**Hand-over after the visit to the regional hospital group**

The group buys by public tender for its heart centres. It needs a biplane angiography system: two X-ray planes that see one point in the heart together, with patient table and display suspension. We plan 150 systems a year. It is a premium product; reliability scores above price.

**Imaging**
- Frontal plane: usable from the table's head and either side; 100° each way round the patient at 45°/s, 40° toward head and foot at 20°/s.
- Lateral plane: beam from upright to level, ±40° about the vertical; parks 2 m headward of its working place, leaving the table's sides free.
- Sources (55 kg) and 25 cm detectors (9 kg) are supplied. Detector distance adjusts by 250 mm.

**Table**
- 200 kg patient; head end sags 10 mm at most.
- Lowest surface 1,000 mm including mattress; lift 250, travel 900 along and 240 across.
- Accessory rails 28.6 × 9.5 mm.
- After a power cut, staff must pull the patient clear by hand.

**Room**
- Ceiling steel 2,820 mm above the floor, running 4 m from above the patient past the head, with more beside the table for the displays; 1,100 kg allowed on it. Whole system 2,400 kg without cabinets.
- One 58-inch display (48 kg) and two 21-inch monitors (6 kg each), movable by 900 mm.
- Existing cabinets give 325 V DC, 230 V AC for the displays, and 24 V at 10 A to each unit. High-voltage cables come uncut, with 40 mm plugs.

**Safety**
- Near people the frontal plane slows; after a touch it stops within 5 mm.
- Daily disinfectant, spilt fluids. IEC 60601-1 and 60601-2-43.

Our shop machines, welds, cuts and folds sheet, paints and assembles. Suppliers cover forging, casting in sand and dies, extrusion, moulding, forming and printing of plastics, rubber, gears, wood and electronics.

## Design

## Two planes round one point

The beams must cross at one point while each plane moves freely, so every imaging rotation has its axis through that isocentre. I set it 1,085 mm above the floor. Both sources then pass at least 20 over the floor stand's base.

| Choice | Taken | Weighed against it | Why that loses |
|---|---|---|---|
| Frontal support | Floor stand, swinging about a pivot under the isocentre | Second ceiling stand | Adds about 570 kg to 955 on the ceiling: 1,525 against 1,100 allowed |
| Lateral support | Arc under a ceiling carriage | Second floor stand | Stands where staff work, and cannot pass over the frontal stand to park |
| Lateral radius | 1,275, inside at 1,220 | A second C of radius 870 | The frontal hood at full lift reaches 978 + 220 = 1,198 |
| Arc drive | Two toothed belts | Curved rack | Greased teeth above the patient |
| Arc body | One rolled extrusion for both radii | Castings | Two large patterns; the extrusion needs one die |

The height works out exactly: 1,085 + 1,330 to the arc's back + 112 holder + 60 saddle + 40 ring + 123 carriage + 70 to the ceiling = 2,820. To park, the lateral beam goes level and its detector draws back; the plane then passes astride the frontal stand.

## What hangs on the rings

About 570 kg stands on the swing arm. Taken 1.25 m out, that is 7.0 kN m. Sixteen M10 on a 404 circle see up to 4 × 7,000 / (16 × 0.404) = 4.3 kN each. Eight M16 floor anchors on 556 see up to 6.3 kN each.

Both large joints use the same four-point slewing ring, with 170 teeth of module 3. The frontal C turns on a smaller one of 85 teeth, whose 132 bore passes the cables. Each inner race's seat and its gearbox's spigot bore lie in one piece, so assembly cannot shift the gear centres.

## Arcs that slide through their holders

The section is a closed box, 110 deep and 170 wide, with a roller channel on each side. Eight 80 mm rollers per holder run on hardened strips. At 45° of slide the frontal source hangs 1.4 m from the nearest roller. With the arc's own weight I allow 1,200 N m. On a section modulus of 230 cm³ that is 5 MPa, so strength does not set its size.

Two 25 T10 belts lie on the arc's back and loop over a 25-tooth pulley. The lateral peak is 2,200 N m / 1.33 m = 1,650 N on both; each bears 1,500 N. One belt alone holds the arc's estimated 530 N. Guards close the channels to within 1 mm: the C's at hand height, and the lateral arc's too, for its end rollers hang only 2.33 m up, and ISO 13857 asks 2.5 m. The stops leave a finger 30 at each end of the work. On the lateral arc that takes 1.4°; 1° leaves only 22.

## Thirteen powered axes, mostly one gearmotor

Seven axes share a 400 W servo with a 60:1 gearbox of 170 N m. The propeller, which turns the C round the patient, takes 1 kW and 300 N m. Masses and centres of gravity are estimates.

| Axis | Need | Lasting / peak | Peak at gearbox | Speed |
|---|---|---|---|---|
| Propeller | 294 N m out of balance, plus acceleration | 800 / 1,100 N m | 220 N m | 55°/s |
| C slide | 250 kg × 9.81 × 0.2 m = 490 N m | 700 / 1,400 N m | 60 N m | 25°/s |
| Arc slide | 530 N × 1.33 m = 705 N m | 2,000 / 2,200 N m | 66 N m | 9°/s |
| Stand swing | 570 × 1.25² × 0.35 rad/s² = 310 N m | 500 / 1,200 N m | 120 N m | 10°/s |
| Arc swivel | 390 × 0.9² × 0.52 rad/s² = 160 N m | 400 / 1,000 N m | 100 N m | 15°/s |
| Ceiling travel | 580 × 0.3 m/s² = 170 N, plus rolling | 600 / 1,500 N | 45 N m | 150 mm/s |
| Table lift | 600 kg × 9.81 = 5.9 kN | 8 / 12 kN | 31 N m | 13 mm/s |
| Table travel | Acceleration and friction | 600 / 1,500 N | 41 N m | 70 mm/s |
| Detector lifts | 25 kg × 9.81 = 245 N | 450 / 1,000 N | own screw | 100 mm/s |
| Detector turns | Under 1 N m, plus cable drag | 20 / 50 N m | own actuator | 20°/s |
| Display lift | 130 kg × 9.81 = 1.3 kN | 2 / 3 kN | lifting column | 20 mm/s |

The propeller runs at 55 / 6 × 300 = 2,750 rpm. Its 4 N m motor brake holds 1,200 N m at the C.

## A table that lets go

One ball screw lifts two guided legs. With the top fully forward the patient's weight acts 1.85 m from the mast: 1,962 × 1.85 / (2 × 0.185) = 9.8 kN sideways on each guide block, before the top's own weight. Size 30 blocks therefore sit between milled shoulders. The cross slide is held by a magnetic brake, and the top's drive works through a tooth clutch. Both release without power.

## Slowing before the touch

Capacitive sensors reach 100 mm. From 55°/s, 20 ms of delay and (1,100 − 294) / 77 = 10.5 rad/s² of braking take 0.063 rad, or 76 mm at 1.2 m. The stand then creeps at 3°/s. Detector faces and collimator covers float 6 mm on switches. The switches open after 1 mm, and from 3°/s the stop takes about 1.5 more: 2.5 mm in all.

## Pieces at 150 a year

| Family | Material | Process, and what it asks |
|---|---|---|
| Arcs | 6063-T6 | Extruded, rolled soft, aged; 1.5 stock milled off the channels |
| Ceiling and display rails | 6063-T6 | Extruded, sawn, drilled |
| Saddles, carriage, tube arm, detector bracket | A356 | Sand cast; at least 1.5° draft, about 3 to 5 stock on milled faces |
| Swing arm | Ductile iron | Sand cast, milled |
| Cheeks, column, mast, legs | S235 | Laser cut; cheek edges ground; bearing seats milled, on column and mast after welding |
| Head and cross plates | S355 | Laser cut, guide seats milled |
| Lift plates, mounts, wedges | 6061-T6 | Milled |
| Pinions | 42CrMo4 | Turned, hobbed, induction hardened |
| Roller strips | Spring steel, stainless 301 | Rolled or cut, bonded |
| Covers, bumpers | Flame-retardant ABS | Thermoformed; at least 3° draft, rounded crowns |
| Ducts, caps | PA12 | Sintered |
| Foot deck | Phenolic laminate | Routed |

Bought: tubes, detectors, gearmotors, rings, guides, belts, actuators, sensors, the carbon top, screens and lifting column.

The shield bar, tube arm and detector bracket keep at least 3.5 of metal under their blind holes. Holes 6 deeper in the bar, or castings 3 to 4 thinner there, would leave only 0.4 to 0.5. The drawings call for edges broken by 0.5 wherever a hand can touch.

## Cables with their plugs on

A 40 mm plug passes the 44 mm opening in the floor plate, the 43 mm bores in the ceiling rail, the rings and the hollow arcs. Hoses and elbows are two shells closed afterwards. A spring balancer carries the slack of the ceiling hose.

## Building and opening it

Each holder is built round its arc: saddle, drive, first cheek, arc, second cheek. The ceiling stand is bolted together on the floor, lifted and rolled into its rails. The floor stand grows upward from its plate. Its cables go up the column before the back plate and covers close; the C's source and detector come after. Covers that ring the stands' joints are split, so service leaves the joint alone.

## Check against the brief

| Target | Verdict |
|---|---|
| Frontal from head and both sides | Met: ±90° |
| 100° at 45°/s; 40° at 20°/s | Met with the C at the head, the table at least 60 above its lowest and the detector drawn back beside it: 120° at 55; 45° at 25. At the lowest height the collimator meets the top before 40°. **Missed** from either side, where the C reaches only 45° round the patient, at 25°/s. More reach needs another kind of stand: the buyer must say whether 45° at that speed will do |
| Lateral upright to level; ±40°; parks 2 m away | Met: buffers 1.4° beyond each end; ±45°, once staff have swung out the table's shield, which the source meets at 37° as drawn; 2.2 m |
| Detector distance 250 | Met: 300 |
| 200 kg patient, sag 10 | **Missed** by estimate with the top fully forward: 8 in the top alone, and about 6 from its bearers, which reach 1,070 past their blocks. Both must be made stiffer, then tested; thicker skins dim the beam |
| Lowest surface 1,000; lift 250; across 240 | Met: 899; 280; 280 |
| Along 900 | Met: 1,000, also with the C at the head. Stood 170 nearer the head, the top at its lowest height could use only about 330 of its 500 headward before it met the C. The whole table therefore stands 170 further toward the foot: 500 + 170 + 330 = 1,000, which leaves 100 in hand for the estimated 330 |
| Accessory rails | Met: 28.575 × 9.525 |
| Patient freed by hand | To be tested: brake and clutch open by themselves, the new slide brakes by their handle, with 500 toward the foot from mid travel |
| Ceiling 2,820; 4 m | Met: rails 3.6 m |
| 1,100 kg on the ceiling; 2,400 kg in all | Estimates 955 and 2,125; to be weighed |
| Displays move 900 | Met: 1,000 |
| Supply; uncut cables | Supply not shown: each unit's 24 V loads have to be summed against 10 A, of which the display lift's drive alone may take 8. Cables met: 40 plugs, bores of 43 or more |
| Slows near people; stops within 5 mm | **Missed** at the C's arc, guide covers, holder, hose, column and base, which carry no sensors. They must get sensors too, which discount holder, column and floor wherever these come within 100 mm, yet still feel a hand there; both this and false trips are to be tested. Elsewhere to be tested, estimate 2.5 |
| Fluids, IEC standards | To be tested; the safety factors that IEC 60601-1 asks under the patient and in all that hangs have to be worked out first |
| Reliability above price | Not shown: the buyer must give the daily moves, from which I can work out the lives of belts, rollers, guides and gearboxes |
| Premium cost | Not costed |

Weak spots I carry forward:
- Transistor Q1 on the IO board comes out at an estimated 219 °C against 150. The board must be reworked before release.
- Guide blocks have 0.04 play between their shoulders. Each must be pushed against the shoulder that takes the load before its screws are tightened.
- Stand swing, propeller, arc swivel and detector turns have no hard stops. Encoders and the controller limit them, and keep the planes and table apart. Each needs a buffered stop just past its range; where it fits between gears, cables and covers has to be worked out.
- The displays have no position sensor. Staff must push them aside before the lateral stand passes its working place toward the foot or swivels, and before the frontal C works from their side or, from the head, turns toward them while tilted to the foot. Sensors on their trolley and pivot must block all these moves until they are clear.
- In a power cut the table top floats; staff must hold it. Both slides need spring-applied brakes that a handle opens; the pull is to be tested.

The model that follows has none of these changes yet. Each of them holds up its release, and so does the buyer's answer on the 45°.

design.py (build123d, millimetres) builds the pieces and their assembly, and ends with product, the parts list, where each made piece names the folder of its shop programs. Part 1 of 6:

FILE: design.py
"""Biplane cardiac angiography system: floor stand with the frontal C, ceiling-hung lateral arc, patient table and display suspension.

The isocentre stands over the origin, and the table's head points to +Y. What rides on an arc is drawn in that arc's plane:
the isocentre at the origin, the beam along +Y toward the detector, Z across the arc.
"""

import math
from collections import defaultdict
from contextlib import contextmanager
from functools import cache
from typing import NamedTuple

from build123d import *


# ================================================================ sizes

ISO, CEILING = 1085, 2820  # both tubes pass 20 or more over the floor stand's base
RAO, LAO = 44, 42  # how far the frontal and the lateral beam lean from upright

# Stock
THREE_SIXTEENTHS, QUARTER, FIVE_SIXTEENTHS, THREE_EIGHTHS, HALF, FIVE_EIGHTHS, THREE_QUARTERS, INCH = 4.76, 6.35, 7.94, 9.53, 12.7, 15.88, 19.05, 25.4
SHEET, STRIP, STRIP_RADIUS = 1.52, 3.04, 4
WALL, BIG_WALL, DRAFT, TRIM, SEAM = 4, 6, 3, 14, 0.75  # formed covers; TRIM is what the tool runs on below the rim
CAST_DRAFT, CAST_FILLET, STOCK, CAST_FLOOR = 1.5, 6, 3, 20  # sand castings; the floor as machined
SEAT, SEAT_PLAY = 2.5, 0.04  # a seat milled into a plate: its depth, and the play between its shoulders

# One extrusion for both arcs: a hollow box between two roller channels
ARC_DEEP, ARC_WIDE, ARC_FLANGE, ARC_WEB, ARC_WALL = 110, 170, 11.35, 57, 8
ARC_PORT, ARC_BOSS = (31, 37), (20, 26)  # screw ports, and where their bosses begin
C_RADIUS, C_END = 870, 70
ARC_RADIUS, ARC_FROM, ARC_TO, TOE = 1275, 64, 224.3, 8
TRACK, TRACK_AT, GLUE_LINE = (3.175, 22.225), 72, 0.05  # hardened strips under the rollers
ARC_STOCK = 1.5  # on the channels' walls and floors and on the ends, which are milled once the arc is rolled and aged
ROLLER, ROLLER_WIDE, ROLLER_OUT, SIDE_ROLLER_OUT = 80, 24, 48, 49.38
ROLLER_STUD = {16: 30, 20: 50}
ROLLER_SET = 0.35  # a holder's end rollers bear on the outer track, its middle ones on the inner
BELT, BELTS_AT, BELT_PITCH, BELT_CORDS, BELT_TOOTH = (4.5, 25), (-12.75, 12.75), 10, 3.4, (2.5, 3.5, 5.3)  # two belts ISO 17396 T10; a tooth's height, tip and root
COMB, COMB_BASE, COMB_VEE, CLAMP_HIGH = (90, 80), 3, 1.4, 12  # what holds the belts' ends
DRAW_PLATE, DRAW_GAP, ANCHOR, ANCHOR_AT = (115, 11), 17, (88.9, 31.75, 13), 42  # a belt's tension plate, the thread left for drawing it, the anchor and its place from the arc's end
C_RANGE, ARC_RANGE = (-47, 47), (-1.4 - LAO, 91.4 - LAO)  # from buffer to buffer; the work ends where 30 are left for a finger: 2 degrees short on the C, and 1.4 on the lateral arc
STOP_BLOCK, BLOCK_BUFFER = (38.1, 76, INCH), 25

# The holders that the arcs slide in
CHEEK_AT, SADDLE_AT, PULLEY_AT = 108, 112, 62  # across the arc, and above its back
C_ROLLERS, ARC_ROLLERS = (6.5, 14), (5, 11.5)  # degrees to each side of the middle
TONGUE, TONGUE_AT = (31.75, 79, 12), {C_RADIUS: 17.6, ARC_RADIUS: 13.95}  # the guards in the arcs' channels, and the degrees from a holder's middle to their faces
PULLEY, PULLEY_TEETH, PULLEY_FLANGE, PULLEY_WIDE, BELTS_WIDE = 72.7, 25, 84, 54, 51.5  # at the roots of its teeth; overall, and between its flanges
IDLER, IDLER_AT = 60, (72, 29)
SADDLE_FLOOR, NECK, SWIVEL_HIGH, SWIVEL_ACROSS = 22, 244, 60, 500

# Drives
GEAR_RATIO, GEAR_CASE, BIG_GEAR_CASE, GEAR_THICK, GEAR_RIM, GEAR_NECK = 60, 100, 120, 70, 12, 22
SPLINES, SHAFT, SPLINE, SPLINE_WIDE = 6, 21, 25, 5  # ISO 14 spline 6 x 21 x 25
SHAFT_FROM, SHAFT_TO, SHOULDER = 23, 52, 30
SPIGOT, SPIGOT_HIGH, LEAD_IN = 40, 5, 0.8
MOTOR, MOTOR_FLANGE, SERVO_LONG, BIG_SERVO_LONG, BRAKE_LONG, ENCODER_LONG = 62, 68, 90, 150, 30, 24
INPUT_GAP = 1  # from the gearbox's hollow input shaft to the motor's flange
MODULE, PINION_TEETH, BACKLASH = 3, 17, 0.2
RING_HIGH, RING_STEP = 40, 5
RACK_PINION, RACK_THICK = 60, 26.2
LIFT_LEAD, TABLE_LEAD = 4, 16
BUFFER, RAIL_BUFFER = 12, 30

# X-ray chains
TUBE_AT, TUBE, TUBE_HALF, TUBE_FLANGE, TUBE_BOLTS, TUBE_PINS = -790, 160, 200, 12, 65, 50
HORN, HORN_SPAN, HORN_AT, SERVICE_AT = 56, (-170, -20), (38, 110), (60, 92, 72)  # the high-voltage sockets on the tube's flanks, and the service loom's
PLUG, PLUG_COLLAR, PLUG_NUT, PLUG_OUT = (36, 130), (40, 4), (64, 14), 60  # IEC 60526 plug for 75 kV: insulator, collar, split ring nut and limp sleeve
SWITCH_LONG, SWITCH_STROKE, SENSOR = 20, 6, (100, 30, 5)  # collision switches open after the first millimetre
SENSOR_STRIP, FILM = (160, 20, 3), 0.1  # capacitive strips inside the detectors' covers; an adhesive film
BEAM_HOLE, WINDOW, COLLAR, COLLAR_UP = 64, (80, 1), (131, 162, 25), 10  # what keeps liquids out of the sources
COLLIMATOR_BODY = (120, 144, 16)
PORT_AT, COLLIMATOR_TOP, TUBE_COVER_TOP = -700, -444, -622
DETECTOR_FACE, DETECTOR_WIDE, PANEL_AT, PANEL_WIDE, TURN_AT, FOOT_AT = 215, 270, 242, 224, 335, 345
GRID_WIDE, GRID_THICK = 188, 3
LIFT_RANGE = (-80, 220)
FRONTAL_REACH, LATERAL_REACH = TUBE_HALF + TUBE_FLANGE, 300  # from the beam to the back of the lift's frame
SLIDE_TOP, SLIDE_WIDE, SLIDE_RAILS, SLIDE_RAIL_AT, RAIL_LONG = 945, 112, 46, 655, 570
FRAME_SPAN, LIFT_BLOCKS, NUT_AT, MOUNT_AT, SCREW_AT = (590, 880), (630, 820), 700, 805, 3
ARM_HALF, ARM_WEB, ARM_BACK, ARM_SEAM = 76.2, 10, -936, -430
HOSE, ELBOW_BEND, ELBOW_OUT, ELBOW_FLANGE, ELBOW_FOOT = 70, 58, 100, 9, 12
TRAIL, CLIP_HIGH, TRAIL_AT = 48, 40, -268  # the hose that follows the carriage

# Outlines of covers and castings: x, y and the corner's radius
COLLIMATOR_SKIN, COLLIMATOR_DRAFT = (-150, 190, -135, 135, 95), 9
TUBE_ARM_SKIN = [(-1000, ARM_BACK, 45), (296, ARM_BACK, 140), (296, TUBE_COVER_TOP, 105), (-150, TUBE_COVER_TOP, 220), (-310, -726, 160), (-715, -722, 160), (-860, -782, 70), (-1002, -640, 45), (-1100, -720, 45)]
TUBE_BULGE = [(-250, -918, 125), (292, -932, 140), (292, -626, 125), (-215, -652, 125)]
ARM_PANEL = [(-812, -931, 44), (-400, -931, 44), (-400, -794, 44), (-812, -794, 44)]
FRONTAL_TUBE_SKIN = [(335, -879, 40), (0, -969, 936), (-296, -890, 70), (-296, TUBE_COVER_TOP, 105), (225, TUBE_COVER_TOP, 120), (335, -705, 40)]
FRONTAL_BULGE = [(-280, -890, 100), (235, -890, 100), (205, -640, 100), (-280, -634, 100)]
DETECTOR_ARM_SKIN = [(-92, 280, 45), (330, 280, 45), (330, 1030, 45), (200, 1030, 45), (190, 780, 500), (120, 590, 320), (-92, 440, 60)]
KNEE_CAP = (84, (205, 550))
RUB_STRIP, RUB_STRIP_LINE = (14, 2), [(244, 945), (231, 880), (228, 700), (261, 610), (261, 495)]  # the dark band on the lateral slide's flanks
LATERAL_GUIDE_SKIN = [(166, 505, 40), (396, 505, 70), (396, 955, 260), (555, 1090, 40), (500, 1250, 40), (62, 1250, 40), (62, 1052, 40), (166, 1036, 30)]
FRONTAL_GUIDE_SKIN = [(130, 520, 40), (308, 520, 60), (340, 740, 200), (340, 925, 50), (130, 990, 40)]
LATERAL_HOLDER_SKIN, LATERAL_HOLDER_END, BOWL_BLEND = [(368, 1375, 40), (215, 1505, 40)], 15, 60
FRONTAL_HOLDER_SKIN, FRONTAL_HOLDER_END = [(372, 1095, 50), (160, 1162, 300)], 19
HOOD_SKIN = [(200, 128, 90), (470, 128, 400), (680, 106, 400), (1150, 106, 90)]
HOOD_TONGUE, HOOD_TONGUE_HIGH, HOOD_TONGUE_LEAN = [(392, 110, 104), (900, 88, 72)], 300, 8.5
TOP_OUTLINE = [(120, 430, 50), (120, 290, 150), (203, 110, 150), (207, -220, 900), (240, -650, 900), (285, -960, 600)]

# Floor stand
FLOOR_PLATE, FLOOR_THICK, ANCHOR_CIRCLE = 600, 18.8, 556  # ground flat
BASE_RADIUS, BASE_RIM, BASE_HIGH, HUMP_HIGH = 312, 8, 107, 157
SWING_HIGH, SWING_RIM, FOOT_SPAN = 84, 38, (1135, 1390)
COLUMN_WIDE, COLUMN_FRONT, COLUMN_SEAM, COLUMN_BACK = 344, 1181, 1300, 1414
HUB_AT, COLUMN_INSIDE = 1245, 200  # the column's face for the propeller bearing; between its sides
HOOD_RIM, HOOD_TOP = 184, 978

# Ceiling
RAIL_HIGH, RAIL_WIDE, CHANNEL_AT, CHANNEL_DEEP, RAIL_GAP = 150, 70, CEILING - 98, 26.5, 23
RAIL_FLOAT, RAIL_TRACK = 2, (INCH, 1.59)  # one rail of each pair guides, and the other stands this much wide of the rollers; the hard strips under them
RAIL_WAY, RAIL_WAY_AT = 43, 66  # two bores behind a connector pass the high-voltage plugs without their nuts
RAIL_SPAN, BRIDGE_SPAN = (-605, 2995), (600, 2200)
CARRIAGE_HALF, CARRIAGE_SPAN, CARRIAGE_ROLLERS, CARRIAGE_TOP = 750, (-330, 720), (-260, 650), CEILING - 70
CARRIAGE_WINDOW = (330, 670, -150, 500)
CARRIAGE_SIDE, CARRIAGE_RIB, WINDOW_RIB = 30, (256, 280), (20, 36)  # its side walls; the ribs' flanks, from the middle and from a window's end
CARRIAGE_WALL, PRESSERS_AT, CATCH_IN, CATCH_GAP = 25, (-110, 460), 45, 3
TRAY_HALF, TRAY_SPAN, TRAY_UNDER, TRAY_HIGH = 778, (-372, 862), CEILING - 259, 200
TRAVEL_RANGE, TRAVEL_AT = (-200, 2200), 785
OUTLET, OUTLET_AT, OUTLET_DROP, OUTLET_BEND, OUTLET_TURN, OUTLET_OUT = (88.9, 5.5), (-170, 600), 320, 135, 72, 125
CUFF_LONG, CUFF_GRIP, CUFF_RING, CUFF_SPINE, CUFF_WALL, CUFF_DRAFT, SPOUT_LONG = 190, 20, 14, 30, 3.5, 0.6, 82
DUCT_SPAN = (86, 101)  # degrees along the lateral arc
BALANCER, BALANCER_AT = (100, 42), (500, 620)

# Table
TOP_AT, TOP_THICK, TOP_END, DECK_END, MATTRESS_THICK, MATTRESS_END = 844, 31.75, -2020, -2520, 55, -1480
BEARER, BEARER_AT, BEARER_SPAN = (50.8, 76.2), 200, (-2510, -960)
PEDESTAL_AT, HEAD_HALF, SLEEVE_HALF, SLEEVE_FROM = -1700, (215, 190), (198, 175), 300
MAST_HALF, MAST_TOP, MAST_BLOCKS, LEG_FROM, LEG_RAIL_AT, TABLE_NUT_AT = (120, 115), 600, (375, 560), 30, 328, 200
CROSS_HALF, CROSS_SPAN, CROSS_BLOCKS, LONG_BLOCKS, LONG_DRIVE_AT = 320, (-2490, -1430), (125, 155), (-1960, -1530), -1490
CROSS_RAIL, TABLE_PINION = 630, 54
SLIDE_PLATE, GUIDE_SEAT = FIVE_EIGHTHS, 1.5  # head plate and cross plate, and the depth of the seats milled for the top's guides and brake
HEAD_TOOLING, CROSS_TOOLING = [(x, y) for x in (-115, 115) for y in (-60, 60)], [(x, y) for x in (-285, 285) for y in (-2380, -1960, -1620)]
ANVIL, ANVIL_NOTCH, TOP_DOG = (160, 76.2, INCH), (15, 35), (31.75, 100, 50.8)  # the top's end stops; a buffer stands in each notch
FLOAT_DOG, FLOAT_DOG_AT = (60, INCH, INCH), (-82, 103)  # the cross slide's end stops
ARMATURE_THICK, MAGNET_BASE, AIR_GAP = 6, 4, 0.5  # the float brake
GLAND, GLAND_PITCH, GLAND_HIGH, LEAD_CLIP_HIGH = 16, 1.5, 22, 12
SEAL, APRON = 2, (14.5, 6)  # the sponge strip in a seam, before it is squeezed; the rubber apron round the table's column
TABLE_LIFT, CROSS_TRAVEL, LONG_TRAVEL = 280, 140, 500
TABLE_BACK = 170  # the table stands this much further toward the foot than it is drawn, so that the C at the head leaves it its travel
CLUTCH, CLUTCH_FLANGE, CLUTCH_LONG = 80, 16, 45  # its body, its flange, and how far it sets the pinion out
MAST_SEAT_FROM, TOOLING_HOLE, TOOLING_AT = 320, 9, [(-40, 130), (40, 130), (-80, 540), (80, 540)]  # mast sides and legs are screwed down for milling
FINGER, GAP_STRIP_TO = 27, -2005  # a gap at the moving top is wider than a finger (ISO 13854) or no wider than a wall
SCALE, SCALE_ASIDE, LONG_READER_AT = (10, 1.5), -17, -1800
SIDE_RAIL, SIDE_RAIL_AT, SIDE_RAIL_SPAN, SIDE_RAIL_OFF = (9.525, 28.575), 770, (-2230, -880), 20  # US accessory rail, 1 1/8 x 3/8 inch
RAIL_SPACER, CLAMP_LONG, CLAMP_HALF, CLAMP_WALL = 14, 60, 30, 20
SKIRT_AT, SKIRT_LONG, SKIRT_STRIP, SKIRT_PITCH = -930, 690, (160, 735, 3), 146
SKIRT_PIVOT, SKIRT_SWING = 24, (-12.55, 136.5)  # pushed toward the patient, the shield comes to lie on the top's edge
MODULES_AT, MODULE_SIZE = (-1190, -1430), (140, 232, 34)
MUSHROOM, MUSHROOM_AT = (30, 16), (12, 94)  # the stop button on each control module
STOP_BOX, STOP_BOX_AT = (72, 60, 34), -930  # on the far accessory rail
SCREEN_AT, INJECTOR_SCREEN_AT = -1760, -2045

# Displays
DISPLAY_AT, DISPLAY_SIZE = (730, -870, 1525), (1270, 750, 75)
MONITOR_AT, MONITOR_SIZE, MONITOR_TILT = 455, (450, 360, 50), 14
TROLLEY_HALF, TROLLEY_ROLLERS, TROLLEY_THICK, DISPLAY_TRAVEL = (200, 130), 150, 31.75, 1000
HANGER, HANGER_INNER, HANGER_SPLIT, DISPLAY_LIFT = (140, 200), (116, 176), 2130, (-250, 70)
DISPLAY_SWIVEL, SWIVEL_STOP_AT = 170, (129, 35)
SAFETY_EDGE = (12, 12)  # under the guard rail: wide, and proud of it; it opens after 2 and gives 6 more


# ================================================================ shapes that many pieces share

UP = (Align.CENTER, Align.CENTER, Align.MIN)
DOWN = (Align.CENTER, Align.CENTER, Align.MAX)
CUT = Mode.SUBTRACT


def polar(radius, angle):
    return radius * math.cos(math.radians(angle)), radius * math.sin(math.radians(angle))


def circle_of(across, count, first=0):
    return [polar(across / 2, first + 360 * k / count) for k in range(count)]


def four(x, y, at=(0, 0)):
    return [(at[0] + a, at[1] + b) for a in (-x, x) for b in (-y, y)]


def oblong(x0, x1, y0, y1, radius=0):
    return [(x0, y0, radius), (x1, y0, radius), (x1, y1, radius), (x0, y1, radius)]


def centred(long, wide, radius=0):
    return oblong(-long / 2, long / 2, -wide / 2, wide / 2, radius)


def both_sides(corners):
    return [*corners, *((-c[0], *c[1:]) for c in corners[::-1])]


def outline(corners, inset=0):
    """The face inside corners (x, y, radius), drawn in all round by inset."""
    if sum(a[0] * b[1] - a[1] * b[0] for a, b in zip(corners, corners[1:] + corners[:1])) < 0:
        corners = corners[::-1]
    spots = [Vector(c[0], c[1]) for c in corners]
    bends, edges = [], []
    for before, at, after, corner in zip(spots[-1:] + spots, spots, spots[1:] + spots[:1], corners):
        u, v = (at - before).normalized(), (after - at).normalized()
        inward = [Vector(-w.Y, w.X) for w in (u, (u + v).normalized(), v)]
        radius = math.copysign(corner[2], u.cross(v).Z) if corner[2:] and corner[2] else inset
        centre = at + inward[1] * (radius / inward[1].dot(inward[0]))
        bends.append([centre - n * (radius - inset) for n in inward])
    for bend, following in zip(bends, bends[1:] + bends[:1]):
        edges += [Edge.make_three_point_arc(*bend)] if (bend[0] - bend[2]).length > 1e-6 else []
        edges += [Edge.make_line(bend[2], following[0])] if (bend[2] - following[0]).length > 1e-6 else []
    face = Face(Wire(edges))
    return face if face.normal_at().Z > 0 else -face


def prism(corners, z0, z1, inset=0):
    return Solid.extrude(Pos(0, 0, z0) * outline(corners, inset), (0, 0, z1 - z0))


def block(x0, x1, y0, y1, z0, z1, radius=0):
    return prism(oblong(x0, x1, y0, y1, radius), z0, z1)


def drum(across, z0, z1, at=(0, 0)):
    return Solid.make_cylinder(across / 2, z1 - z0, Plane((*at, z0)))


def pillow(corners, high, edge, inset=0, draft=DRAFT, lean=None, base=-TRIM):
    """A drafted body with a rounded crown; inset gives the parallel body inside it. lean (x, degrees) tilts the crown, which is high at that x."""
    crown = Plane(Pos(lean[0] if lean else 0, 0, high) * Rot(0, lean[1] if lean else 0, 0)).offset(-inset)
    with BuildPart(mode=Mode.PRIVATE) as body:
        tallest = max(-crown.to_local_coords(Vector(c[0], c[1], base)).Z / crown.z_dir.Z for c in corners)
        loft([Pos(0, 0, base + z) * outline(corners, inset + z * math.tan(math.radians(draft))) for z in (0, tallest)], ruled=True)
        if lean:
            split(bisect_by=crown, keep=Keep.BOTTOM)
        if edge:
            fillet(body.faces().filter_by(crown).sort_by(Axis.Z)[-1].edges(), edge - inset)
    return body.part


def cover(skin, cuts=(), wall=WALL, x=(-2000, 2000), y=(-2000, 2000), rim=SEAM):
    """The shell of a skin, trimmed at its rim and at x and y. cuts: (outline, how deep from the rim)."""
    with BuildPart(mode=Mode.PRIVATE) as shell:
        add(skin(0) & block(*x, *y, rim, 600))
        add(skin(wall), mode=CUT)
        for corners, deep in cuts:
            add(prism(corners, -1, deep), mode=CUT)
    return shell.part


def pocket(corners, top, floor):
    """The room that a pattern leaves in a casting, open at top."""
    return Rot(180, 0, 0) * pillow([(c[0], -c[1], c[2]) for c in corners], -floor, CAST_FILLET, draft=CAST_DRAFT + 0.5, base=-top - 1)


def disc(across, at=(0, 0)):
    return oblong(at[0] - across / 2, at[0] + across / 2, at[1] - across / 2, at[1] + across / 2, across / 2)


def along_arc(radius, a0, a1):
    """The corners of an outline's run round the origin."""
    return [polar(radius, a0), (*polar(radius / math.cos(math.radians(a1 - a0) / 2), (a0 + a1) / 2), radius), polar(radius, a1)]


def bow(face, radius, a0, a1):
    """A section (x outward, y across) taken round the origin."""
    return Solid.revolve(Rot(0, 0, a0) * Plane.XZ.location * Pos(radius, 0) * face, a1 - a0, Axis.Z)


def turned(corners):
    """A profile (r, z) taken round Z."""
    return bow(outline(corners), 0, 0, 360)


def gear_face(teeth):
    """Involute teeth of 20 degrees, one on +X."""
    pitch, pressure = MODULE * teeth / 2, math.radians(20)
    base, tip, root, step = pitch * math.cos(pressure), pitch + MODULE, pitch - 1.25 * MODULE, 360 / teeth

    def half(radius):
        roll = math.acos(min(1, base / radius))
        return math.degrees((math.pi * MODULE / 2 - BACKLASH) / 2 / pitch + math.tan(pressure) - pressure - math.tan(roll) + roll)

    foot, edges = max(base, root), []
    for k in range(teeth):
        for side in (-1, 1):
            flank = [polar(r, k * step + side * half(r)) for r in (root, foot, (2 * foot + tip) / 3, tip)]
            edges += [Edge.make_three_point_arc(*flank[1:])] + ([Edge.make_line(*flank[:2])] if foot > root else [])
        edges.append(Edge.make_line(polar(tip, k * step - half(tip)), polar(tip, k * step + half(tip))))
        edges.append(Edge.make_line(polar(root, k * step + half(root)), polar(root, (k + 1) * step - half(root))))
    return Face(Wire(edges))


# ================================================================ screws and their holes

# pitch, tap drill, clearance hole, counterbore, cap head, key
THREAD = {3: (0.5, 2.5, 3.4, 6.5, 5.5, 2.5), 4: (0.7, 3.3, 4.5, 8.2, 7, 3), 5: (0.8, 4.2, 5.5, 10.5, 8.5, 4), 6: (1, 5, 6.6, 11.5, 10, 5), 8: (1.25, 6.8, 9, 15, 13, 6), 10: (1.5, 8.5, 11, 18, 16, 8), 12: (1.75, 10.2, 13.5, 20, 18, 10), 16: (2, 14, 17.5, 26, 24, 14), 20: (2.5, 17.5, 20.5, 33, 30, 17)}
BUTTON = {3: (5.7, 1.65, 2), 4: (7.6, 2.2, 2.5), 5: (9.5, 2.75, 3), 6: (10.5, 3.3, 4)}  # head across, high, key
SUNK = {6: (13.44, 4), 8: (17.92, 5), 12: (26.9, 8), 16: (33.6, 10)}  # ISO 10642: head, key
DOWEL, DOWEL_TIGHT, DOWEL_FREE = 8, 7.98, 8.03  # ISO 2338, and the reamed holes in which it is pressed and slides
DOWEL_SLOT = centred(10, DOWEL_FREE, DOWEL_FREE / 2)  # for the second dowel of a pair
WASHER, WASHER_THICK = {6: (6.4, 12, 13), 8: (8.4, 16, 17.5)}, 1.6  # ISO 7089: bore, across, counterbore
STUD, BUFFER_STUD = 8, {5: 8, 10: 12}  # the threads of spacers and buffers


def frame(origin, x, z):
    return Plane(origin, x, z).location


def on(face, level, spots):
    """Places on the face that looks that way ("+Z", "-X"), their Z out of it; spots give the other two coordinates."""
    k, sign = "XYZ".index(face[1]), int(face[0] + "1")
    return [frame((*spot[:k], level, *spot[k:]), (k > 0, k == 0, 0), tuple(sign * (i == k) for i in range(3))) for spot in spots]


def radial(radius, angles, levels, way=1):
    return [frame((*polar(radius, a), z), (0, 0, 1), (*polar(way, a), 0)) for a in angles for z in levels]


def in_flank(angle, half, along, high, draft=DRAFT):
    """A place on an adhesive film inside the flank of a cover that looks toward that angle: X up the flank, Z inward."""
    return Rot(0, 0, angle) * Pos(half - (high + TRIM) * math.tan(math.radians(draft)), along, high) * Rot(0, -90 - draft, 0) * Pos(0, 0, WALL + FILM)


class Screws(NamedTuple):
    """Screws through a grip. Their places lie in the joint's face, Z toward the heads."""

    d: int
    length: float
    grip: float
    places: list
    kind: str = "Cap screw"
    washers: bool = False

    def at(self, *spots):
        return self._replace(places=[spot * p for spot in spots for p in self.places])

    def seen_from(self, spot):
        return self.at(spot.inverse())

    def tops(self, grip=WALL):
        """The screws that hold a cover or board on these spacers."""
        return Screws(self.d, 6 if self.d == 3 else 10 if grip <= WALL else 12 if grip <= 2 * WALL else 16, grip, [p * Pos(0, 0, self.grip) for p in self.places], "Button screw")

    def threads(self):
        return [thread(self.d, p.position, (p * Pos(0, 0, self.grip - self.length - 2)).position) for p in self.places]


def thread(d, start, end, male=False):
    return {"male": male, "d": d, "pitch": THREAD[d][0] if d in THREAD else 1.5, "from": list(start), "to": list(end)}


def spacers(long, places, d=5):
    return Screws(d, long + STUD, long, places, "Spacer")


def buffers(places, d=5):
    return Screws(d, BUFFER_STUD[d], 0, places)


def bore(across, places, z0, z1):
    add([p * drum(across, z0, z1) for p in places], mode=CUT, clean=False)


def tap(*sets, through=False):
    for s in sets:
        deep, (pitch, core) = THREE_QUARTERS + 1 if through else s.length - s.grip + 2, THREAD[s.d][:2]
        hole = turned([(0, 0), (s.d / 2, 0), (s.d / 2, -deep), (core / 2, -deep), (core / 2, -deep - 3 * pitch), (0, -deep - 3 * pitch - 0.3 * core)]) + drum(s.d, 0, 0.5)
        add([p * hole for p in s.places], mode=CUT, clean=False)


def clear(*sets, sunk=0):
    for s in sets:
        bore(THREAD[s.d][2], s.places, -1, s.grip + 1)
        if sunk:
            bore(WASHER[s.d][2] if s.washers else THREAD[s.d][3], s.places, s.grip, s.grip + sunk)
        if s.kind == "Sunk screw":
            head = SUNK[s.d][0] / 2
            add([p * turned([(0, s.grip - head), (head + 1, s.grip + 1), (0, s.grip + 1)]) for p in s.places], mode=CUT, clean=False)


def dowels(places, length=20, proud=10):
    return Screws(DOWEL, length, proud, places, "Dowel")


def slot_frames(pins):
    """The place of each pair's second dowel, X toward the first."""
    return [frame(b.position, a.position - b.position, Plane(b).z_dir) for a, b in zip(pins.places[::2], pins.places[1::2])]


def ream(pins, free=False):
    """The holes that dowels are pressed into. The piece that slides over a pair has a hole, which places it, and a slot, which only clocks it."""
    r, deep, s = (DOWEL_FREE / 2, pins.grip + 2, 1) if free else (DOWEL_TIGHT / 2, pins.length - pins.grip + 2, -1)
    add([p * turned([(0, -s), (r, -s), (r, s * deep), (0, s * (deep + 0.6 * r))]) for p in (pins.places[::2] if free else pins.places)], mode=CUT, clean=False)
    if free:
        add([p * prism(DOWEL_SLOT, -1, deep) for p in slot_frames(pins)], mode=CUT, clean=False)


# ================================================================ where pieces meet: their frames and screws

FLIP, ROLL, BEAM = Rot(0, 180, 0), Rot(180, 0, 0), Rot(-90, 0, 0)  # BEAM turns Z along the beam


# Gearbox: the output along +Z from its face, the motor toward +X, the foot at -Y
def motor_frame(case=GEAR_CASE):
    return Pos(case / 2 + GEAR_NECK, 0, -GEAR_THICK / 2) * Rot(0, 90, 0)


def gear_screws(case):
    return Screws(8, 75, GEAR_THICK - 9, on("-Z", 0, four(case / 2 - GEAR_RIM, case / 2 - GEAR_RIM)))


WHEEL_AT = (SHAFT_FROM + SHAFT_TO) / 2
GEAR_SCREWS, BIG_GEAR_SCREWS = gear_screws(GEAR_CASE), gear_screws(BIG_GEAR_CASE)
GEAR_BACK = Pos(0, 0, -GEAR_THICK) * ROLL
GEAR_BACK_SCREWS = GEAR_SCREWS.at(GEAR_BACK)
IDLER_PLATE_SCREWS = GEAR_SCREWS._replace(length=70)
GEAR_FOOT_SCREWS = Screws(8, 35, SADDLE_FLOOR, on("-Y", -GEAR_CASE / 2, four(20, 14, (0, -24))))
MOTOR_SCREWS = Screws(5, 16, 8, on("+Z", 0, four(26.5, 26.5)))
BRAKE_SCREWS = Screws(4, 60, BRAKE_LONG + ENCODER_LONG, on("+Z", 0, circle_of(50, 2)))
END_SCREW = Screws(6, 16, STRIP, on("+Z", SHAFT_TO, [(0, 0)]), "Button screw")
IDLERS = Screws(12, 9, 0, on("+Z", 0, [(s * IDLER_AT[0], IDLER_AT[1]) for s in (-1, 1)]))
DRIVE_SCREWS = Screws(4, 10, 3, on("+Z", 0, [(-50, 0), (50, 0)]), "Button screw")
DRIVE_SOCKETS = [(x, y, 24) for x, y in (*four(33, 22), (-33, 0), (33, 0))]
CONNECTOR_SCREWS = Screws(5, 10, 3, on("+Z", 0, [(-55, 0), (55, 0)]), "Button screw")
CONNECTOR_WAYS, CONNECTOR_HOLE = [(x, 0, 14) for x in (-30, -10, 10, 30)], (84, 44, 12)
BOARD = (160, 80, 1.6)
BOARD_PLUGS = {"bus": (-24, -33), "release": (-24, 33), "brake": (14, -33), "clutch": (34, -33), "stop": (24, 33), "remote stop": (51, 33)}
BOARD_POSTS = spacers(10, on("+Z", 0, four(BOARD[0] / 2 - 5, BOARD[1] / 2 - 5)), 3)


class Ring(NamedTuple):
    """A geared slewing ring. Its inner race stands on the motor's plate at Z 0, and the pinion lies toward +X."""

    name: str
    teeth: int
    bolts: int
    outer_circle: int
    race: int
    inner_circle: int
    bore: int

    def gearbox(self, plate):
        return Pos(MODULE * (self.teeth + PINION_TEETH) / 2, 0, -plate)

    def inner_screws(self, plate=THREE_QUARTERS):
        return Screws(10, 40, plate, on("-Z", 0, circle_of(self.inner_circle, self.bolts, 180 / self.bolts)))

    def outer_screws(self):
        return Screws(10, 40, 24.5, on("-Z", RING_HIGH, circle_of(self.outer_circle, self.bolts, 180 / self.bolts)))

    def dowels(self):
        return dowels(on("-Z", RING_HIGH, circle_of(self.outer_circle, 2)))


BIG_RING, HUB_RING = Ring("Slewing", 170, 16, 468, 436, 404, 374), Ring("Hub", 85, 12, 219, 188, 158, 132)


class Guide(NamedTuple):
    """A profile rail along X on Z 0, and its flanged block."""

    rail: tuple
    high: float
    wide: float
    long: float
    body: float
    flange: float
    bolts: tuple
    screw: tuple
    pitch: float
    seat: float

    def block_screws(self):
        return Screws(*self.screw, self.flange, on("-Z", self.high, four(*self.bolts)))

    def rail_screws(self, long=RAIL_LONG):
        gaps = (long - 50) // self.pitch
        return Screws(*self.screw, self.seat, on("+Z", 0, [(self.pitch * (k - gaps / 2), 0) for k in range(gaps + 1)]))

    def rail_seat(self, long):
        return oblong(-long / 2, long / 2, *(s * (self.rail[0] + SEAT_PLAY) / 2 for s in (-1, 1)), 6)

    def block_seat(self):
        return oblong(-self.long / 2 - 1, self.long / 2 + 1, *(s * (self.wide + SEAT_PLAY) / 2 for s in (-1, 1)), 8)

    def stops(self, blocks, travel, aside):
        """Buffers beside the rail, which the blocks meet at the ends of the rail's travel."""
        reach = (self.long + BUFFER) / 2
        return buffers(on("+Z", 0, [(min(blocks) - reach - travel[1], aside), (max(blocks) + reach - travel[0], aside)]))


GUIDE_15 = Guide((15, 15), 24, 47, 61, 29, 7, (15, 19), (4, 16), 60, 9)  # ISO 12090-1 sizes
GUIDE_20 = Guide((20, 17.5), 30, 63, 77, 42, 9, (20, 26.5), (5, 20), 60, 9)
GUIDE_30 = Guide((28, 26), 42, 90, 97, 58, 16, (26, 36), (8, 30), 80, 14)

# Holders: Y points out through the middle of the holder
C_BACK, ARC_BACK, ARC_INSIDE = C_RADIUS + ARC_DEEP / 2, ARC_RADIUS + ARC_DEEP / 2, ARC_RADIUS - ARC_DEEP / 2
SADDLE_GEARBOX = Pos(0, -WHEEL_AT, PULLEY_AT - SADDLE_AT) * BEAM  # in the saddle's frame: its flat face on Z 0, toward the arc
SADDLE_DRIVE = Pos(-135, -60, 0) * ROLL
SADDLE_WAY, SADDLE_WAY_AT = 70, (0, 52)
CHEEK_SCREWS = Screws(10, 40, SADDLE_FLOOR, on("+Z", 0, [(x, -CHEEK_AT - THREE_QUARTERS / 2) for x in (-150, -90, 90, 150)]))
CHEEK_DOWELS = dowels(on("+Z", 0, [(x, -CHEEK_AT - THREE_QUARTERS / 2) for x in (-120, 120)]), 40, SADDLE_FLOOR + 4)
SADDLE_DOWELS = CHEEK_DOWELS.at(Pos(), Rot(0, 0, 180))
NECK_HIGH = HUB_AT + SEAT - RING_HIGH - C_BACK - SADDLE_AT
HOLDER_ELBOW = Pos(250, 1040, CHEEK_AT + THREE_QUARTERS + 20 + WALL) * Rot(0, 0, -25)
ELBOW_FEET = 20 + WALL - THREE_QUARTERS  # they pass through the cover and stand on the bracket
ELBOW_SCREWS = Screws(5, 25, ELBOW_FEET + ELBOW_FLANGE, on("+Z", -ELBOW_FEET, [polar(52, a) for a in (70, 140, 220, 290)]))
HOLDER_BRACKET = [(92, 1034, 15), (92, 960, 15), (165, 895, 15), (306, 1010, 40), (306, 1098, 40), (198, 1098, 20), (198, 1034, 3)]
HOLDER_BRACKET_SCREWS = Screws(8, 35, THREE_QUARTERS, on("+Z", CHEEK_AT + THREE_QUARTERS, [(110, 980), (170, 985), (165, 920)]), "Sunk screw")


def saddle_frame(radius):
    return Pos(0, radius + ARC_DEEP / 2 + SADDLE_AT) * BEAM


def roller_studs(places, d=16):
    return Screws(d, ROLLER_STUD[d], 0, places)


def cheek_rollers(radius, angles):
    """Each is turned so that its side roller runs along the arc."""
    spots = on("-Z", CHEEK_AT, [(0, radius - ROLLER_SET), (0, radius + ROLLER_SET)])
    return roller_studs([Rot(0, 0, s * a) * spot for a, spot in zip(angles, spots) for s in (-1, 1)])


def stud_locks(studs, turn):
    """Set screws that keep roller studs from turning where there is no room for a nut."""
    return Screws(6, 8, 8, [Pos((p * Pos(0, 0, -studs.length / 2)).position) * turn * Pos(0, 0, studs.d / 2) for p in studs.places], "Set screw")


def cheek_posts(radius):
    return spacers(20 if radius == C_RADIUS else 60, on("+Z", CHEEK_AT + THREE_QUARTERS, [polar(radius - 5, 90 + s * (11 if radius == C_RADIUS else 8.5)) for s in (-1, 1)]))


# Arcs
def arc_end(radius, angle, way):
    """X outward, Z out of the end."""
    return frame((*polar(radius, angle), 0), (*polar(1, angle), 0), (*polar(way, angle + 90), 0))


ANCHOR_FROM = COMB[1] / 2 - DRAW_PLATE[0] - DRAW_GAP
ANCHOR_MIDDLE = ANCHOR_FROM - ANCHOR[1] / 2
# Each belt has a screw of its own, with 20 of travel (two teeth), which stretches it to 450 N; a nut locks it against the tension plate
DRAW_SCREWS = Screws(6, 70, ANCHOR[1], on("-Y", ANCHOR_FROM, [(x, COMB_BASE + BELT_CORDS) for x in BELTS_AT]))
DRAW_THREAD = Screws(6, 30, 0, on("-Y", COMB[1] / 2 - DRAW_PLATE[0], [(0, COMB_BASE + BELT_CORDS)]))


def comb_angles(back, a0, a1):
    """The belts are fixed at an arc's tube end, and drawn tight at its detector end."""
    fixed, drawn = (math.degrees(inset / back) for inset in (COMB[1] / 2 + (12 if back == C_BACK else 2), ANCHOR_AT - ANCHOR_MIDDLE))
    return (a0 + fixed, a1 - drawn) if back == C_BACK else (a0 + drawn, a1 - fixed)


def belt_ends(back, a0, a1):
    """The fixed end and the drawn one: X across the arc, Y toward the belt, Z out from the apex of a comb's vee."""
    first, last = radial(back / math.cos(math.radians(COMB_VEE)), comb_angles(back, a0, a1), [0])
    return (first * Rot(0, 0, 180), last)[:: 1 if back == C_BACK else -1]


def anchor_foot(back):
    """Where the arc's back lies under the anchor."""
    return Pos(0, ANCHOR_MIDDLE, math.sqrt(back**2 - ANCHOR_MIDDLE**2) - back / math.cos(math.radians(COMB_VEE))) * Rot(math.degrees(math.asin(-ANCHOR_MIDDLE / back)), 0, 0)


def anchor_screws(back):
    level = anchor_foot(back).position.Z
    return Screws(8, 40, ANCHOR[2] - level, on("+Z", level, [(s * ARC_PORT[1], ANCHOR_MIDDLE) for s in (-1, 1)]))


# Stop blocks stand on a channel's floor, with the buffer toward -X
STOP_GAP = (ROLLER + STOP_BLOCK[0]) / 2 + BLOCK_BUFFER
STOP_SCREWS = Screws(8, 40, STOP_BLOCK[2], on("+Z", 0, [(0, -27), (0, 27)]), "Sunk screw")
ARC_STOP_SCREWS = STOP_SCREWS.at(Pos(0, 0, -SHEET))._replace(grip=STOP_SCREWS.grip + SHEET)
STOP_STUD = buffers(on("-X", -STOP_BLOCK[0] / 2, [(0, STOP_BLOCK[2] / 2)]), 10)


def arc_stops(radius, middles, sides):
    """middles: where on the arc the holder stands at each end of the range, when its guard meets the buffer."""
    beyond = TONGUE_AT[radius] + math.degrees(math.atan2(STOP_GAP - ROLLER / 2, radius - BLOCK_BUFFER / 2))
    ways = [math.copysign(1, 2 * middle - sum(middles)) for middle in middles]
    return [frame((*polar(radius, a + w * beyond), s * (ARC_WEB + SHEET)), (*polar(w, a + w * beyond + 90), 0), (0, 0, s)) for s in sides for a, w in zip(middles, ways)]


def tongues(radius):
    """In the holder's frame; X out of a guard's face."""
    return [frame((*polar(radius, 90 + s * TONGUE_AT[radius]), 0), (*polar(-s, s * TONGUE_AT[radius]), 0), (0, 0, 1)) for s in (-1, 1)]


C_STOPS = arc_stops(C_RADIUS, C_RANGE[::-1], (1, -1))
ARC_STOPS = arc_stops(ARC_RADIUS, [90 + LAO + a for a in ARC_RANGE], (-1,))
TONGUE_SCREWS = Screws(8, 35, THREE_QUARTERS, on("+Z", CHEEK_AT, [(-22, y) for y in (-13, 13)]), "Sunk screw")
C_ENDS = [arc_end(C_RADIUS, s * C_END, s) for s in (1, -1)]
ARC_ENDS = [arc_end(ARC_RADIUS, ARC_FROM, -1), arc_end(ARC_RADIUS, ARC_TO, 1)]
END_SCREWS = Screws(10, 40, 20, on("+Z", 0, four(*ARC_PORT)))
CAP_SCREWS = Screws(6, 16, 6, on("+Z", 0, four(*ARC_PORT)), washers=True)
CLAMP_SCREWS = Screws(6, 25, CLAMP_HIGH, on("+Z", 0, four(ARC_PORT[1], 2 * BELT_PITCH)), "Sunk screw")
ARM_SCREWS = Screws(12, 130, ARC_DEEP, radial(ARC_INSIDE, (217, 222.5), (-ARC_PORT[1], ARC_PORT[1])), "Sunk screw")
BRACKET_SCREWS = Screws(12, 130, ARC_DEEP, radial(ARC_INSIDE, (69, 74.5), (-ARC_PORT[1], ARC_PORT[1])), "Sunk screw")
DUCT_SCREWS = Screws(6, 16, 3, radial(ARC_INSIDE, (89, 97), (-ARC_PORT[1],), -1), washers=True)
SWIVEL_AT, SWIVEL_OUT = polar(ARC_INSIDE - 60, DUCT_SPAN[1]), -205  # where the two hoses meet the duct
LAMP, LAMP_DEEP, LAMP_AT = 14, 16, (-826, -832)

# Tube, in its own frame: the flange toward +X, the port toward +Y
TUBE_SCREWS = Screws(10, 30, TUBE_FLANGE, on("-X", FRONTAL_REACH, four(TUBE_BOLTS, TUBE_BOLTS)))
TUBE_DOWELS = dowels(on("-X", FRONTAL_REACH, [(0, -TUBE_PINS), (0, TUBE_PINS)]))
PORT_SCREWS = Screws(6, 20, 10, on("+Y", PORT_AT - TUBE_AT, four(73, 40)))
TUBE_POSTS = spacers(60, on("+Z", 86, [(-100, 0)]))
TUBE_SOCKETS = on("+X", HORN_SPAN[1], [(HORN_AT[0], s * HORN_AT[1]) for s in (1, -1)])  # anode and cathode
SERVICE_SOCKET = on("+X", SERVICE_AT[0], [SERVICE_AT[1:]])[0]
TUBE_SENSORS = [on(face, s * (150 - WALL - 0.1), [(45, 10)])[0] for face, s in (("-Z", 1), ("+Z", -1))]  # inside the covers, on their adhesive film
COLLIMATOR_SWITCHES = spacers(SWITCH_LONG, on("+Y", COLLIMATOR_TOP - SWITCH_LONG - TUBE_AT, four(42, 42)))
COLLIMATOR_COVER_FRAME = Pos(0, TUBE_COVER_TOP - TUBE_AT) * FLIP * BEAM
COLLIMATOR_FLANKS = (180, 0, 270, 90)
COLLIMATOR_SENSORS = [COLLIMATOR_COVER_FRAME * in_flank(a, abs(half), 0, 72, COLLIMATOR_DRAFT) for a, half in zip(COLLIMATOR_FLANKS, COLLIMATOR_SKIN)]
WINDOW_FRAME, COLLAR_FRAME = (Pos(0, level - TUBE_AT) * BEAM for level in (COLLIMATOR_TOP + WALL + FILM, TUBE_COVER_TOP + COLLAR_UP - COLLAR[2]))
COLLIMATOR_NECK = PORT_AT - TUBE_AT + 40
GUARD_SOCKET = on("+X", COLLIMATOR_BODY[0] / 2 + 6, [(COLLIMATOR_NECK + 11, -25)])[0]  # the collimator strings all contacts of the tube's end together, and gives them out here
FRONTAL_TUBE, LATERAL_TUBE = Pos(0, TUBE_AT), Pos(0, TUBE_AT) * FLIP
ARM_POSTS = spacers(20, on("+Z", ARM_HALF, [(-690, -775), (-480, -775), (-380, -775), (-250, -885)]))
BRACKET_POSTS = spacers(10, on("+Z", ARM_HALF, [(312, 790), (312, 1110)]))
WEDGE_POSTS = spacers(20, on("+Z", ARM_HALF, [(236, 765), (250, 815)]))
GUIDE_ELBOW = Pos(254, 640, ARM_HALF + 20 + WALL) * Rot(0, 0, -25)
GUIDE_BRACKET = [(194, 578, 30), (294, 578, 30), (311, 682, 30), (266, 738, 15), (306, 852, 15), (212, 852, 15), (194, 700, 100)]
GUIDE_BRACKET_SCREWS = HOLDER_BRACKET_SCREWS._replace(places=on("+Z", ARM_HALF, [(252, 738), (281, 825), (228, 834)]))


def far_side(screws):
    """The same screws on the other side of the arc's plane."""
    return screws._replace(places=[Pos(p.position.X, p.position.Y, -p.position.Z) * FLIP for p in screws.places])


# Detector lift: X along the beam, Z from the slide's face toward the frame
FRAME_BACK, FOOT_TOP = GUIDE_15.high + THREE_QUARTERS, FOOT_AT + THREE_QUARTERS
LIFT_RAILS = [Pos(SLIDE_RAIL_AT, s * SLIDE_RAILS) for s in (1, -1)]
LIFT_BLOCK_FRAMES = [Pos(x, s * SLIDE_RAILS) for s in (1, -1) for x in LIFT_BLOCKS]
LIFT_STOPS = GUIDE_15.stops(LIFT_BLOCKS, LIFT_RANGE, SLIDE_RAILS - 15)
FRAME_SCREWS = Screws(10, 25, 8, on("-Z", FRAME_BACK, four(TUBE_BOLTS, TUBE_BOLTS, (-TUBE_AT, 0))))
FRAME_DOWELS = dowels(on("-Z", FRAME_BACK, [(-TUBE_AT, -TUBE_PINS), (-TUBE_AT, TUBE_PINS)]))
WEIGHT, WEIGHT_FRAME = (101.6, 2 * ARM_HALF, 76.2), Pos(640, 0, FRAME_BACK)
WEIGHT_SCREWS = Screws(10, 30, 8, on("-Z", 0, [(-25, 0), (25, 0)]))
FOOT_SCREWS = Screws(8, 25, 10, on("-X", FOOT_TOP, [(y, -INCH / 2) for y in (-44, -14, 14, 44)]))
MOUNT_SCREWS = Screws(5, 20, 8, on("-Z", -INCH, [(MOUNT_AT + HALF / 2, y) for y in (-31, 31)]))
LIFT_MOTOR_FRAME = Pos(MOUNT_AT + HALF, 0, SCREW_AT) * Rot(0, 90, 0)
LIFT_MOTOR_SCREWS = Screws(3, 20, HALF, on("-Z", 0, four(15.5, 15.5)))
NUT_SCREWS = Screws(5, 40, 31, on("-Z", GUIDE_15.high, [(NUT_AT, y) for y in (-14, 14)]))
SLIDE_POSTS = spacers(20, [*on("+Y", SLIDE_WIDE / 2, [(x, -INCH / 2) for x in (470, 850)]), *on("-Y", -SLIDE_WIDE / 2, [(x, -INCH / 2) for x in (470, 850)])])
TURN_SCREWS = Screws(5, 20, 8, on("+Z", 0, circle_of(110, 4, 45)))
OUTPUT_SCREWS = Screws(5, 12, 4, on("-Z", TURN_AT - FOOT_TOP, circle_of(52, 4)))
PANEL_SCREWS = Screws(5, 16, THREE_EIGHTHS, on("+Z", TURN_AT - THREE_EIGHTHS, four(85, 85)), "Button screw")
DETECTOR_COVER_SCREWS = Screws(4, 10, WALL + 0.05, on("+Z", TURN_AT, [(85, -62), (-85, 62)]), "Button screw")  # the cover's crown forms a little thick
BUMPER_SWITCHES = spacers(SWITCH_LONG, on("-Z", PANEL_AT, four(102, 60)))

BUMPER_SCREWS = BUMPER_SWITCHES.tops(GRID_THICK + WALL)
SLIDE_DRIVE = Pos(590, 0, -INCH) * ROLL * Rot(0, 0, 90)
DETECTOR_COVER_AT = 245
BUMPER_FRAME = Pos(0, 0, DETECTOR_COVER_AT) * ROLL
KEYPAD_FRAME = frame((-DETECTOR_WIDE / 2, 0, DETECTOR_COVER_AT - TRIM), (0, -1, 0), (-math.cos(math.radians(DRAFT)), 0, math.sin(math.radians(DRAFT)))) * Pos(0, TRIM + 22, 0.1)  # on its adhesive film
KEYPAD_LEAD = KEYPAD_FRAME * Pos(0, -9)
DETECTOR_STRIPS = [Pos(0, 0, DETECTOR_COVER_AT) * in_flank(a, DETECTOR_WIDE / 2, 0, 29) * Rot(0, 0, 90) for a in range(0, 360, 90)]
SLIDE_STRIPS = [on(face, s * (SLIDE_WIDE / 2 + SLIDE_POSTS.grip - FILM), [(228, 730)])[0] * Rot(0, 0, -90 * s) for face, s in (("-Z", 1), ("+Z", -1))]  # in the lateral arc's plane
RUB_STRIP_FRAMES = [Pos(0, 0, s * (SLIDE_WIDE / 2 + SLIDE_POSTS.grip + WALL + FILM + RUB_STRIP[1] / 2) - RUB_STRIP[1] / 2) for s in (1, -1)]


def lift_frame(reach):
    return frame((reach - FRAME_BACK, 0, 0), (0, 1, 0), (1, 0, 0))


HOOD_FRAME = Pos(0, 0, HOOD_RIM - FRONTAL_REACH + FRAME_BACK) * ROLL  # in the lift's frame
HOOD_FLANKS = [[in_flank(90 * s, half, -s * x, high) for x, half, high in ((815, HOOD_SKIN[-1][1], 92), (400, HOOD_SKIN[0][1], 118))] for s in (1, -1)]
HOOD_STRIPS = [HOOD_FRAME * p for p in (*HOOD_FLANKS[0], Pos(FOOT_AT, 0, HOOD_TONGUE_HIGH) * Rot(0, 180 + HOOD_TONGUE_LEAN, 0) * Pos(-225, 0, WALL + FILM), *HOOD_FLANKS[1][::-1])]
STRAP_WIDE, STRAP_LEG = 30, 50
STRAP_FRAMES = [frame((x, 0, -INCH), (0, -1, 0), (1, 0, 0)) for x in (735, 865)]  # Y toward the hood's front
STRAP_HALF = HOOD_SKIN[-1][1] - WALL - (TRIM + INCH + HOOD_FRAME.position.Z) * math.tan(math.radians(DRAFT))
STRAP = both_sides([(-STRAP_HALF + STRAP_LEG * math.tan(math.radians(DRAFT)), STRAP_LEG), (-STRAP_HALF, 0)])
STRAP_SCREWS = Screws(5, 12, STRIP, on("+Y", 0, [(x, STRAP_WIDE / 2) for x in (-32, 32)]))
HOOD_SCREWS = Screws(5, 10, WALL, [frame((s * (STRAP_HALF - 35 * math.tan(math.radians(DRAFT))), 35, STRAP_WIDE / 2), (0, 0, 1), (*polar(s, s * DRAFT), 0)) for s in (-1, 1)], "Button screw")

# Floor stand: the swing arm's frame has X toward the column, and Z 0 on the slewing ring
SWING_FRAME, FLOOR_CONNECTOR = Pos(0, 0, FLOOR_THICK + RING_HIGH) * Rot(0, 0, 90), Pos(0, 0, FLOOR_THICK)
ANCHORS = Screws(16, 50, FLOOR_THICK - 0.5, on("+Z", 0, circle_of(ANCHOR_CIRCLE, 8)), "Sunk screw")  # the building's ISO 10642 screws, sunk below the face over which the pinion runs
COLUMN_FROM = SWING_FRAME.position.Z + SWING_HIGH + THREE_QUARTERS
COLUMN_SCREWS = Screws(12, 45, THREE_QUARTERS, on("+Z", SWING_HIGH, [(x, y) for x in (1160, 1225, 1300, 1365) for y in (-134, 134)]))
BASE_COVER_FRAME = Pos(0, 0, BASE_RIM - SWING_FRAME.position.Z)
TROUGH_TREAD_AT, PIVOT_TREAD_AT = HUMP_HIGH - WALL - QUARTER - SWING_FRAME.position.Z, BASE_HIGH - WALL - THREE_SIXTEENTHS - SWING_FRAME.position.Z  # steel plates back the cover where feet step on it
BASE_POSTS = spacers(10, on("+Z", TROUGH_TREAD_AT - 10, [(x, s * y) for x, y in ((540, 145), (980, 138)) for s in (-1, 1)]))
PIVOT_POSTS = spacers(10, on("+Z", PIVOT_TREAD_AT - 10, [(x, s * y) for x, y in (polar(236, 145), (0, 236), (195, 205)) for s in (-1, 1)]))
BASE_SCREWS, PIVOT_COVER_SCREWS = BASE_POSTS.tops(QUARTER + WALL), PIVOT_POSTS.tops(THREE_SIXTEENTHS + WALL)
HEEL_SCREWS = Screws(5, 10, WALL + 0.08, on("+Z", TROUGH_TREAD_AT + QUARTER, [(FOOT_SPAN[1] + 36, y) for y in (-110, 110)]), "Button screw")  # the formed sheet stays a little thicker at the heel
HUB_FRAME = frame((0, HUB_AT + SEAT, ISO), (0, 0, -1), (0, -1, 0))  # the propeller ring's; X is down
HUB_GEARBOX, HUB_SCREWS = HUB_FRAME * HUB_RING.gearbox(THREE_QUARTERS - SEAT), HUB_RING.inner_screws(THREE_QUARTERS - SEAT).at(HUB_FRAME)
COLUMN_PLATE_FRAME = HUB_FRAME * Pos(0, 0, SEAT) * ROLL
COLUMN_DRIVES, COLUMN_BOARD = [Pos(x, 0, THREE_QUARTERS) * Rot(0, 0, 90) for x in (520, 750)], Pos(635, 0, THREE_QUARTERS) * Rot(0, 0, 90)
FRONT_POSTS = spacers(60, on("-Y", HUB_AT, [(x, z) for x in (-80, 80) for z in (760, 910)]))
BACK_POSTS = spacers(20, on("+Y", FOOT_SPAN[1], four(80, 390, (0, 670))))
COLUMN_SIDE_FRAMES = [Plane.YZ.offset(x).location for x in (COLUMN_INSIDE / 2, -COLUMN_INSIDE / 2 - THREE_QUARTERS)]
COLUMN_TOP, BACK_PLATE_FRAME = ISO + 10, Plane.XZ.offset(-FOOT_SPAN[1]).location
BACK_PLATE_SCREWS = Screws(10, 40, THREE_QUARTERS, on("+Y", FOOT_SPAN[1] - THREE_QUARTERS, [(s * (COLUMN_INSIDE + THREE_QUARTERS) / 2, z) for s in (1, -1) for z in range(220, 1061, 280)]))
COLUMN_FRONT_FRAME, COLUMN_BACK_FRAME = (frame((0, COLUMN_SEAM, 0), (0, 0, 1), (0, s, 0)) for s in (-1, 1))
COLUMN_BUTTON = on("+Y", COLUMN_BACK, [(0, ISO + 75)])[0]

# Ceiling: the carriage's frame has Z 0 on the slewing ring
CARRIAGE_AT = ISO + ARC_BACK + SADDLE_AT + SWIVEL_HIGH + RING_HIGH
CARRIAGE_HIGH = CARRIAGE_TOP - CARRIAGE_AT
SWIVEL_FRAME = Rot(0, 0, 90) * ROLL
CARRIAGE_STUDS = roller_studs([p for s in "+-" for p in on(s + "X", int(s + "1") * CARRIAGE_HALF, [(y, CHANNEL_AT - CARRIAGE_AT) for y in CARRIAGE_ROLLERS])], 20)
PRESSER_STUDS = roller_studs(on("-X", -CARRIAGE_HALF, [(y, CHANNEL_AT - CARRIAGE_AT) for y in PRESSERS_AT]), 20)  # sprung rollers hold the carriage to the rack's rail
STUD_WASHER, STUD_NUT = (21, 37, 3), (30, 18)  # ISO 7089 and ISO 4032 M20
CATCHES_AT = [(y + s * CATCH_IN, CHANNEL_AT - CARRIAGE_AT - ROLLER / 2 + CATCH_GAP + 10) for y, s in zip(CARRIAGE_ROLLERS, (1, -1))]
CATCHES = Screws(20, 70, 0, [p for face, s in (("-X", 1), ("+X", -1)) for p in on(face, s * (CARRIAGE_HALF - CARRIAGE_WALL), CATCHES_AT)])  # they reach into the rails, and carry a corner whose roller fails
CARRIAGE_CLIP = Screws(8, 10, 0, [Pos(TRAIL_AT, 570, CARRIAGE_HIGH) * Rot(0, 0, 90)])
TRAVEL_GEARBOX = Pos(CARRIAGE_HALF + RAIL_GAP - RACK_THICK - RACK_PINION / 2, TRAVEL_AT, CARRIAGE_HIGH) * Rot(0, 0, 180)
TRAVEL_PLATE_SCREWS = Screws(10, 30, THREE_EIGHTHS, on("+Z", CARRIAGE_HIGH, [(737, 600), (737, 700), (640, 707), (560, 707)]))
SHELF_SCREWS = Screws(6, 16, STRIP, on("+Z", CARRIAGE_HIGH, four(268, 90, (0, 420))), "Button screw")
SHELF_DRIVES = [Pos(x, 480, CARRIAGE_HIGH + STRIP) for x in (-170, 170)]
SHELF_BOARD = Pos(170, 360, CARRIAGE_HIGH + STRIP)
TRAY_FRAME = Pos(0, 0, TRAY_UNDER + TRAY_HIGH - CARRIAGE_AT) * FLIP
TRAY_POSTS = spacers(60, on("-Z", 0, [(x, y) for x in (-640, -270, 270, 640) for y in (-290, 690)]))
OUTLET_FRAME = Pos(*OUTLET_AT) * ROLL
OUTLET_SCREWS, OUTLET_HEADING = Screws(6, 20, FIVE_SIXTEENTHS, on("+Z", 0, circle_of(142, 4, 35))), Rot(0, 0, -10)
BALANCER_FRAME = Pos(*BALANCER_AT, -10) * ROLL
BALANCER_POSTS = spacers(10, on("-Z", 0, [(BALANCER_AT[0] + x, BALANCER_AT[1]) for x in (-62, 62)]))
CUFF_SCREW = Screws(5, 16, 10, on("+Y", -5, [(-OUTLET[0] / 2 - CUFF_WALL - 6, 0)]))


def outlet_run(length):
    down, out = polar(length, OUTLET_TURN)
    return out, 0, OUTLET_DROP + down


def rail_stops(apart):
    """In a rail's frame: X along it from its middle, Y up from the channel's middle, Z out of its open side."""
    return [Rot(0, 0, turn) * Pos(apart / 2 + STOP_GAP, 0, -CHANNEL_DEEP) for turn in (180, 0)]


def rack_screws(long):
    count = round(long / 400) + 1
    return Screws(6, 25 if long == TABLE_RACK else 20, 10, on("+Z", 0, [((long - 100) * (k / (count - 1) - 0.5), 23) for k in range(count)]))


OUTLET_CUFF = OUTLET_FRAME * OUTLET_HEADING * Pos(outlet_run(OUTLET_OUT)) * Rot(0, OUTLET_TURN, 0)  # Z along the hose, X up
RAIL_FRAMES = [frame((s * (CARRIAGE_HALF + RAIL_GAP + RAIL_FLOAT * (s < 0)), sum(RAIL_SPAN) / 2, CHANNEL_AT), (0, -s, 0), (-s, 0, 0)) for s in (1, -1)]
RAIL_STOPS = rail_stops(CARRIAGE_ROLLERS[1] - CARRIAGE_ROLLERS[0] + TRAVEL_RANGE[1] - TRAVEL_RANGE[0])
RAIL_CONNECTOR, RAIL_CLIP = Pos(745, RAIL_WAY_AT), CARRIAGE_CLIP._replace(places=[Pos(385, CARRIAGE_TOP + CLIP_HIGH - CHANNEL_AT)])
CEILING_RACK, TABLE_RACK = 2440, 1100
CEILING_RACK_FRAME = Pos((CEILING_RACK + RAIL_SPAN[0] - RAIL_SPAN[1]) / 2, CARRIAGE_TOP + WHEEL_AT - CHANNEL_AT)

# Table: the pedestal's frame stands on the floor under the lifting screw
PEDESTAL = Pos(0, PEDESTAL_AT)
BEARER_UNDER, SLIDE_GAP = TOP_AT - TOP_THICK - BEARER[1], GUIDE_20.high - 2 * GUIDE_SEAT
CROSS_TOP = BEARER_UNDER - SLIDE_GAP
CROSS_UNDER = CROSS_TOP - SLIDE_PLATE
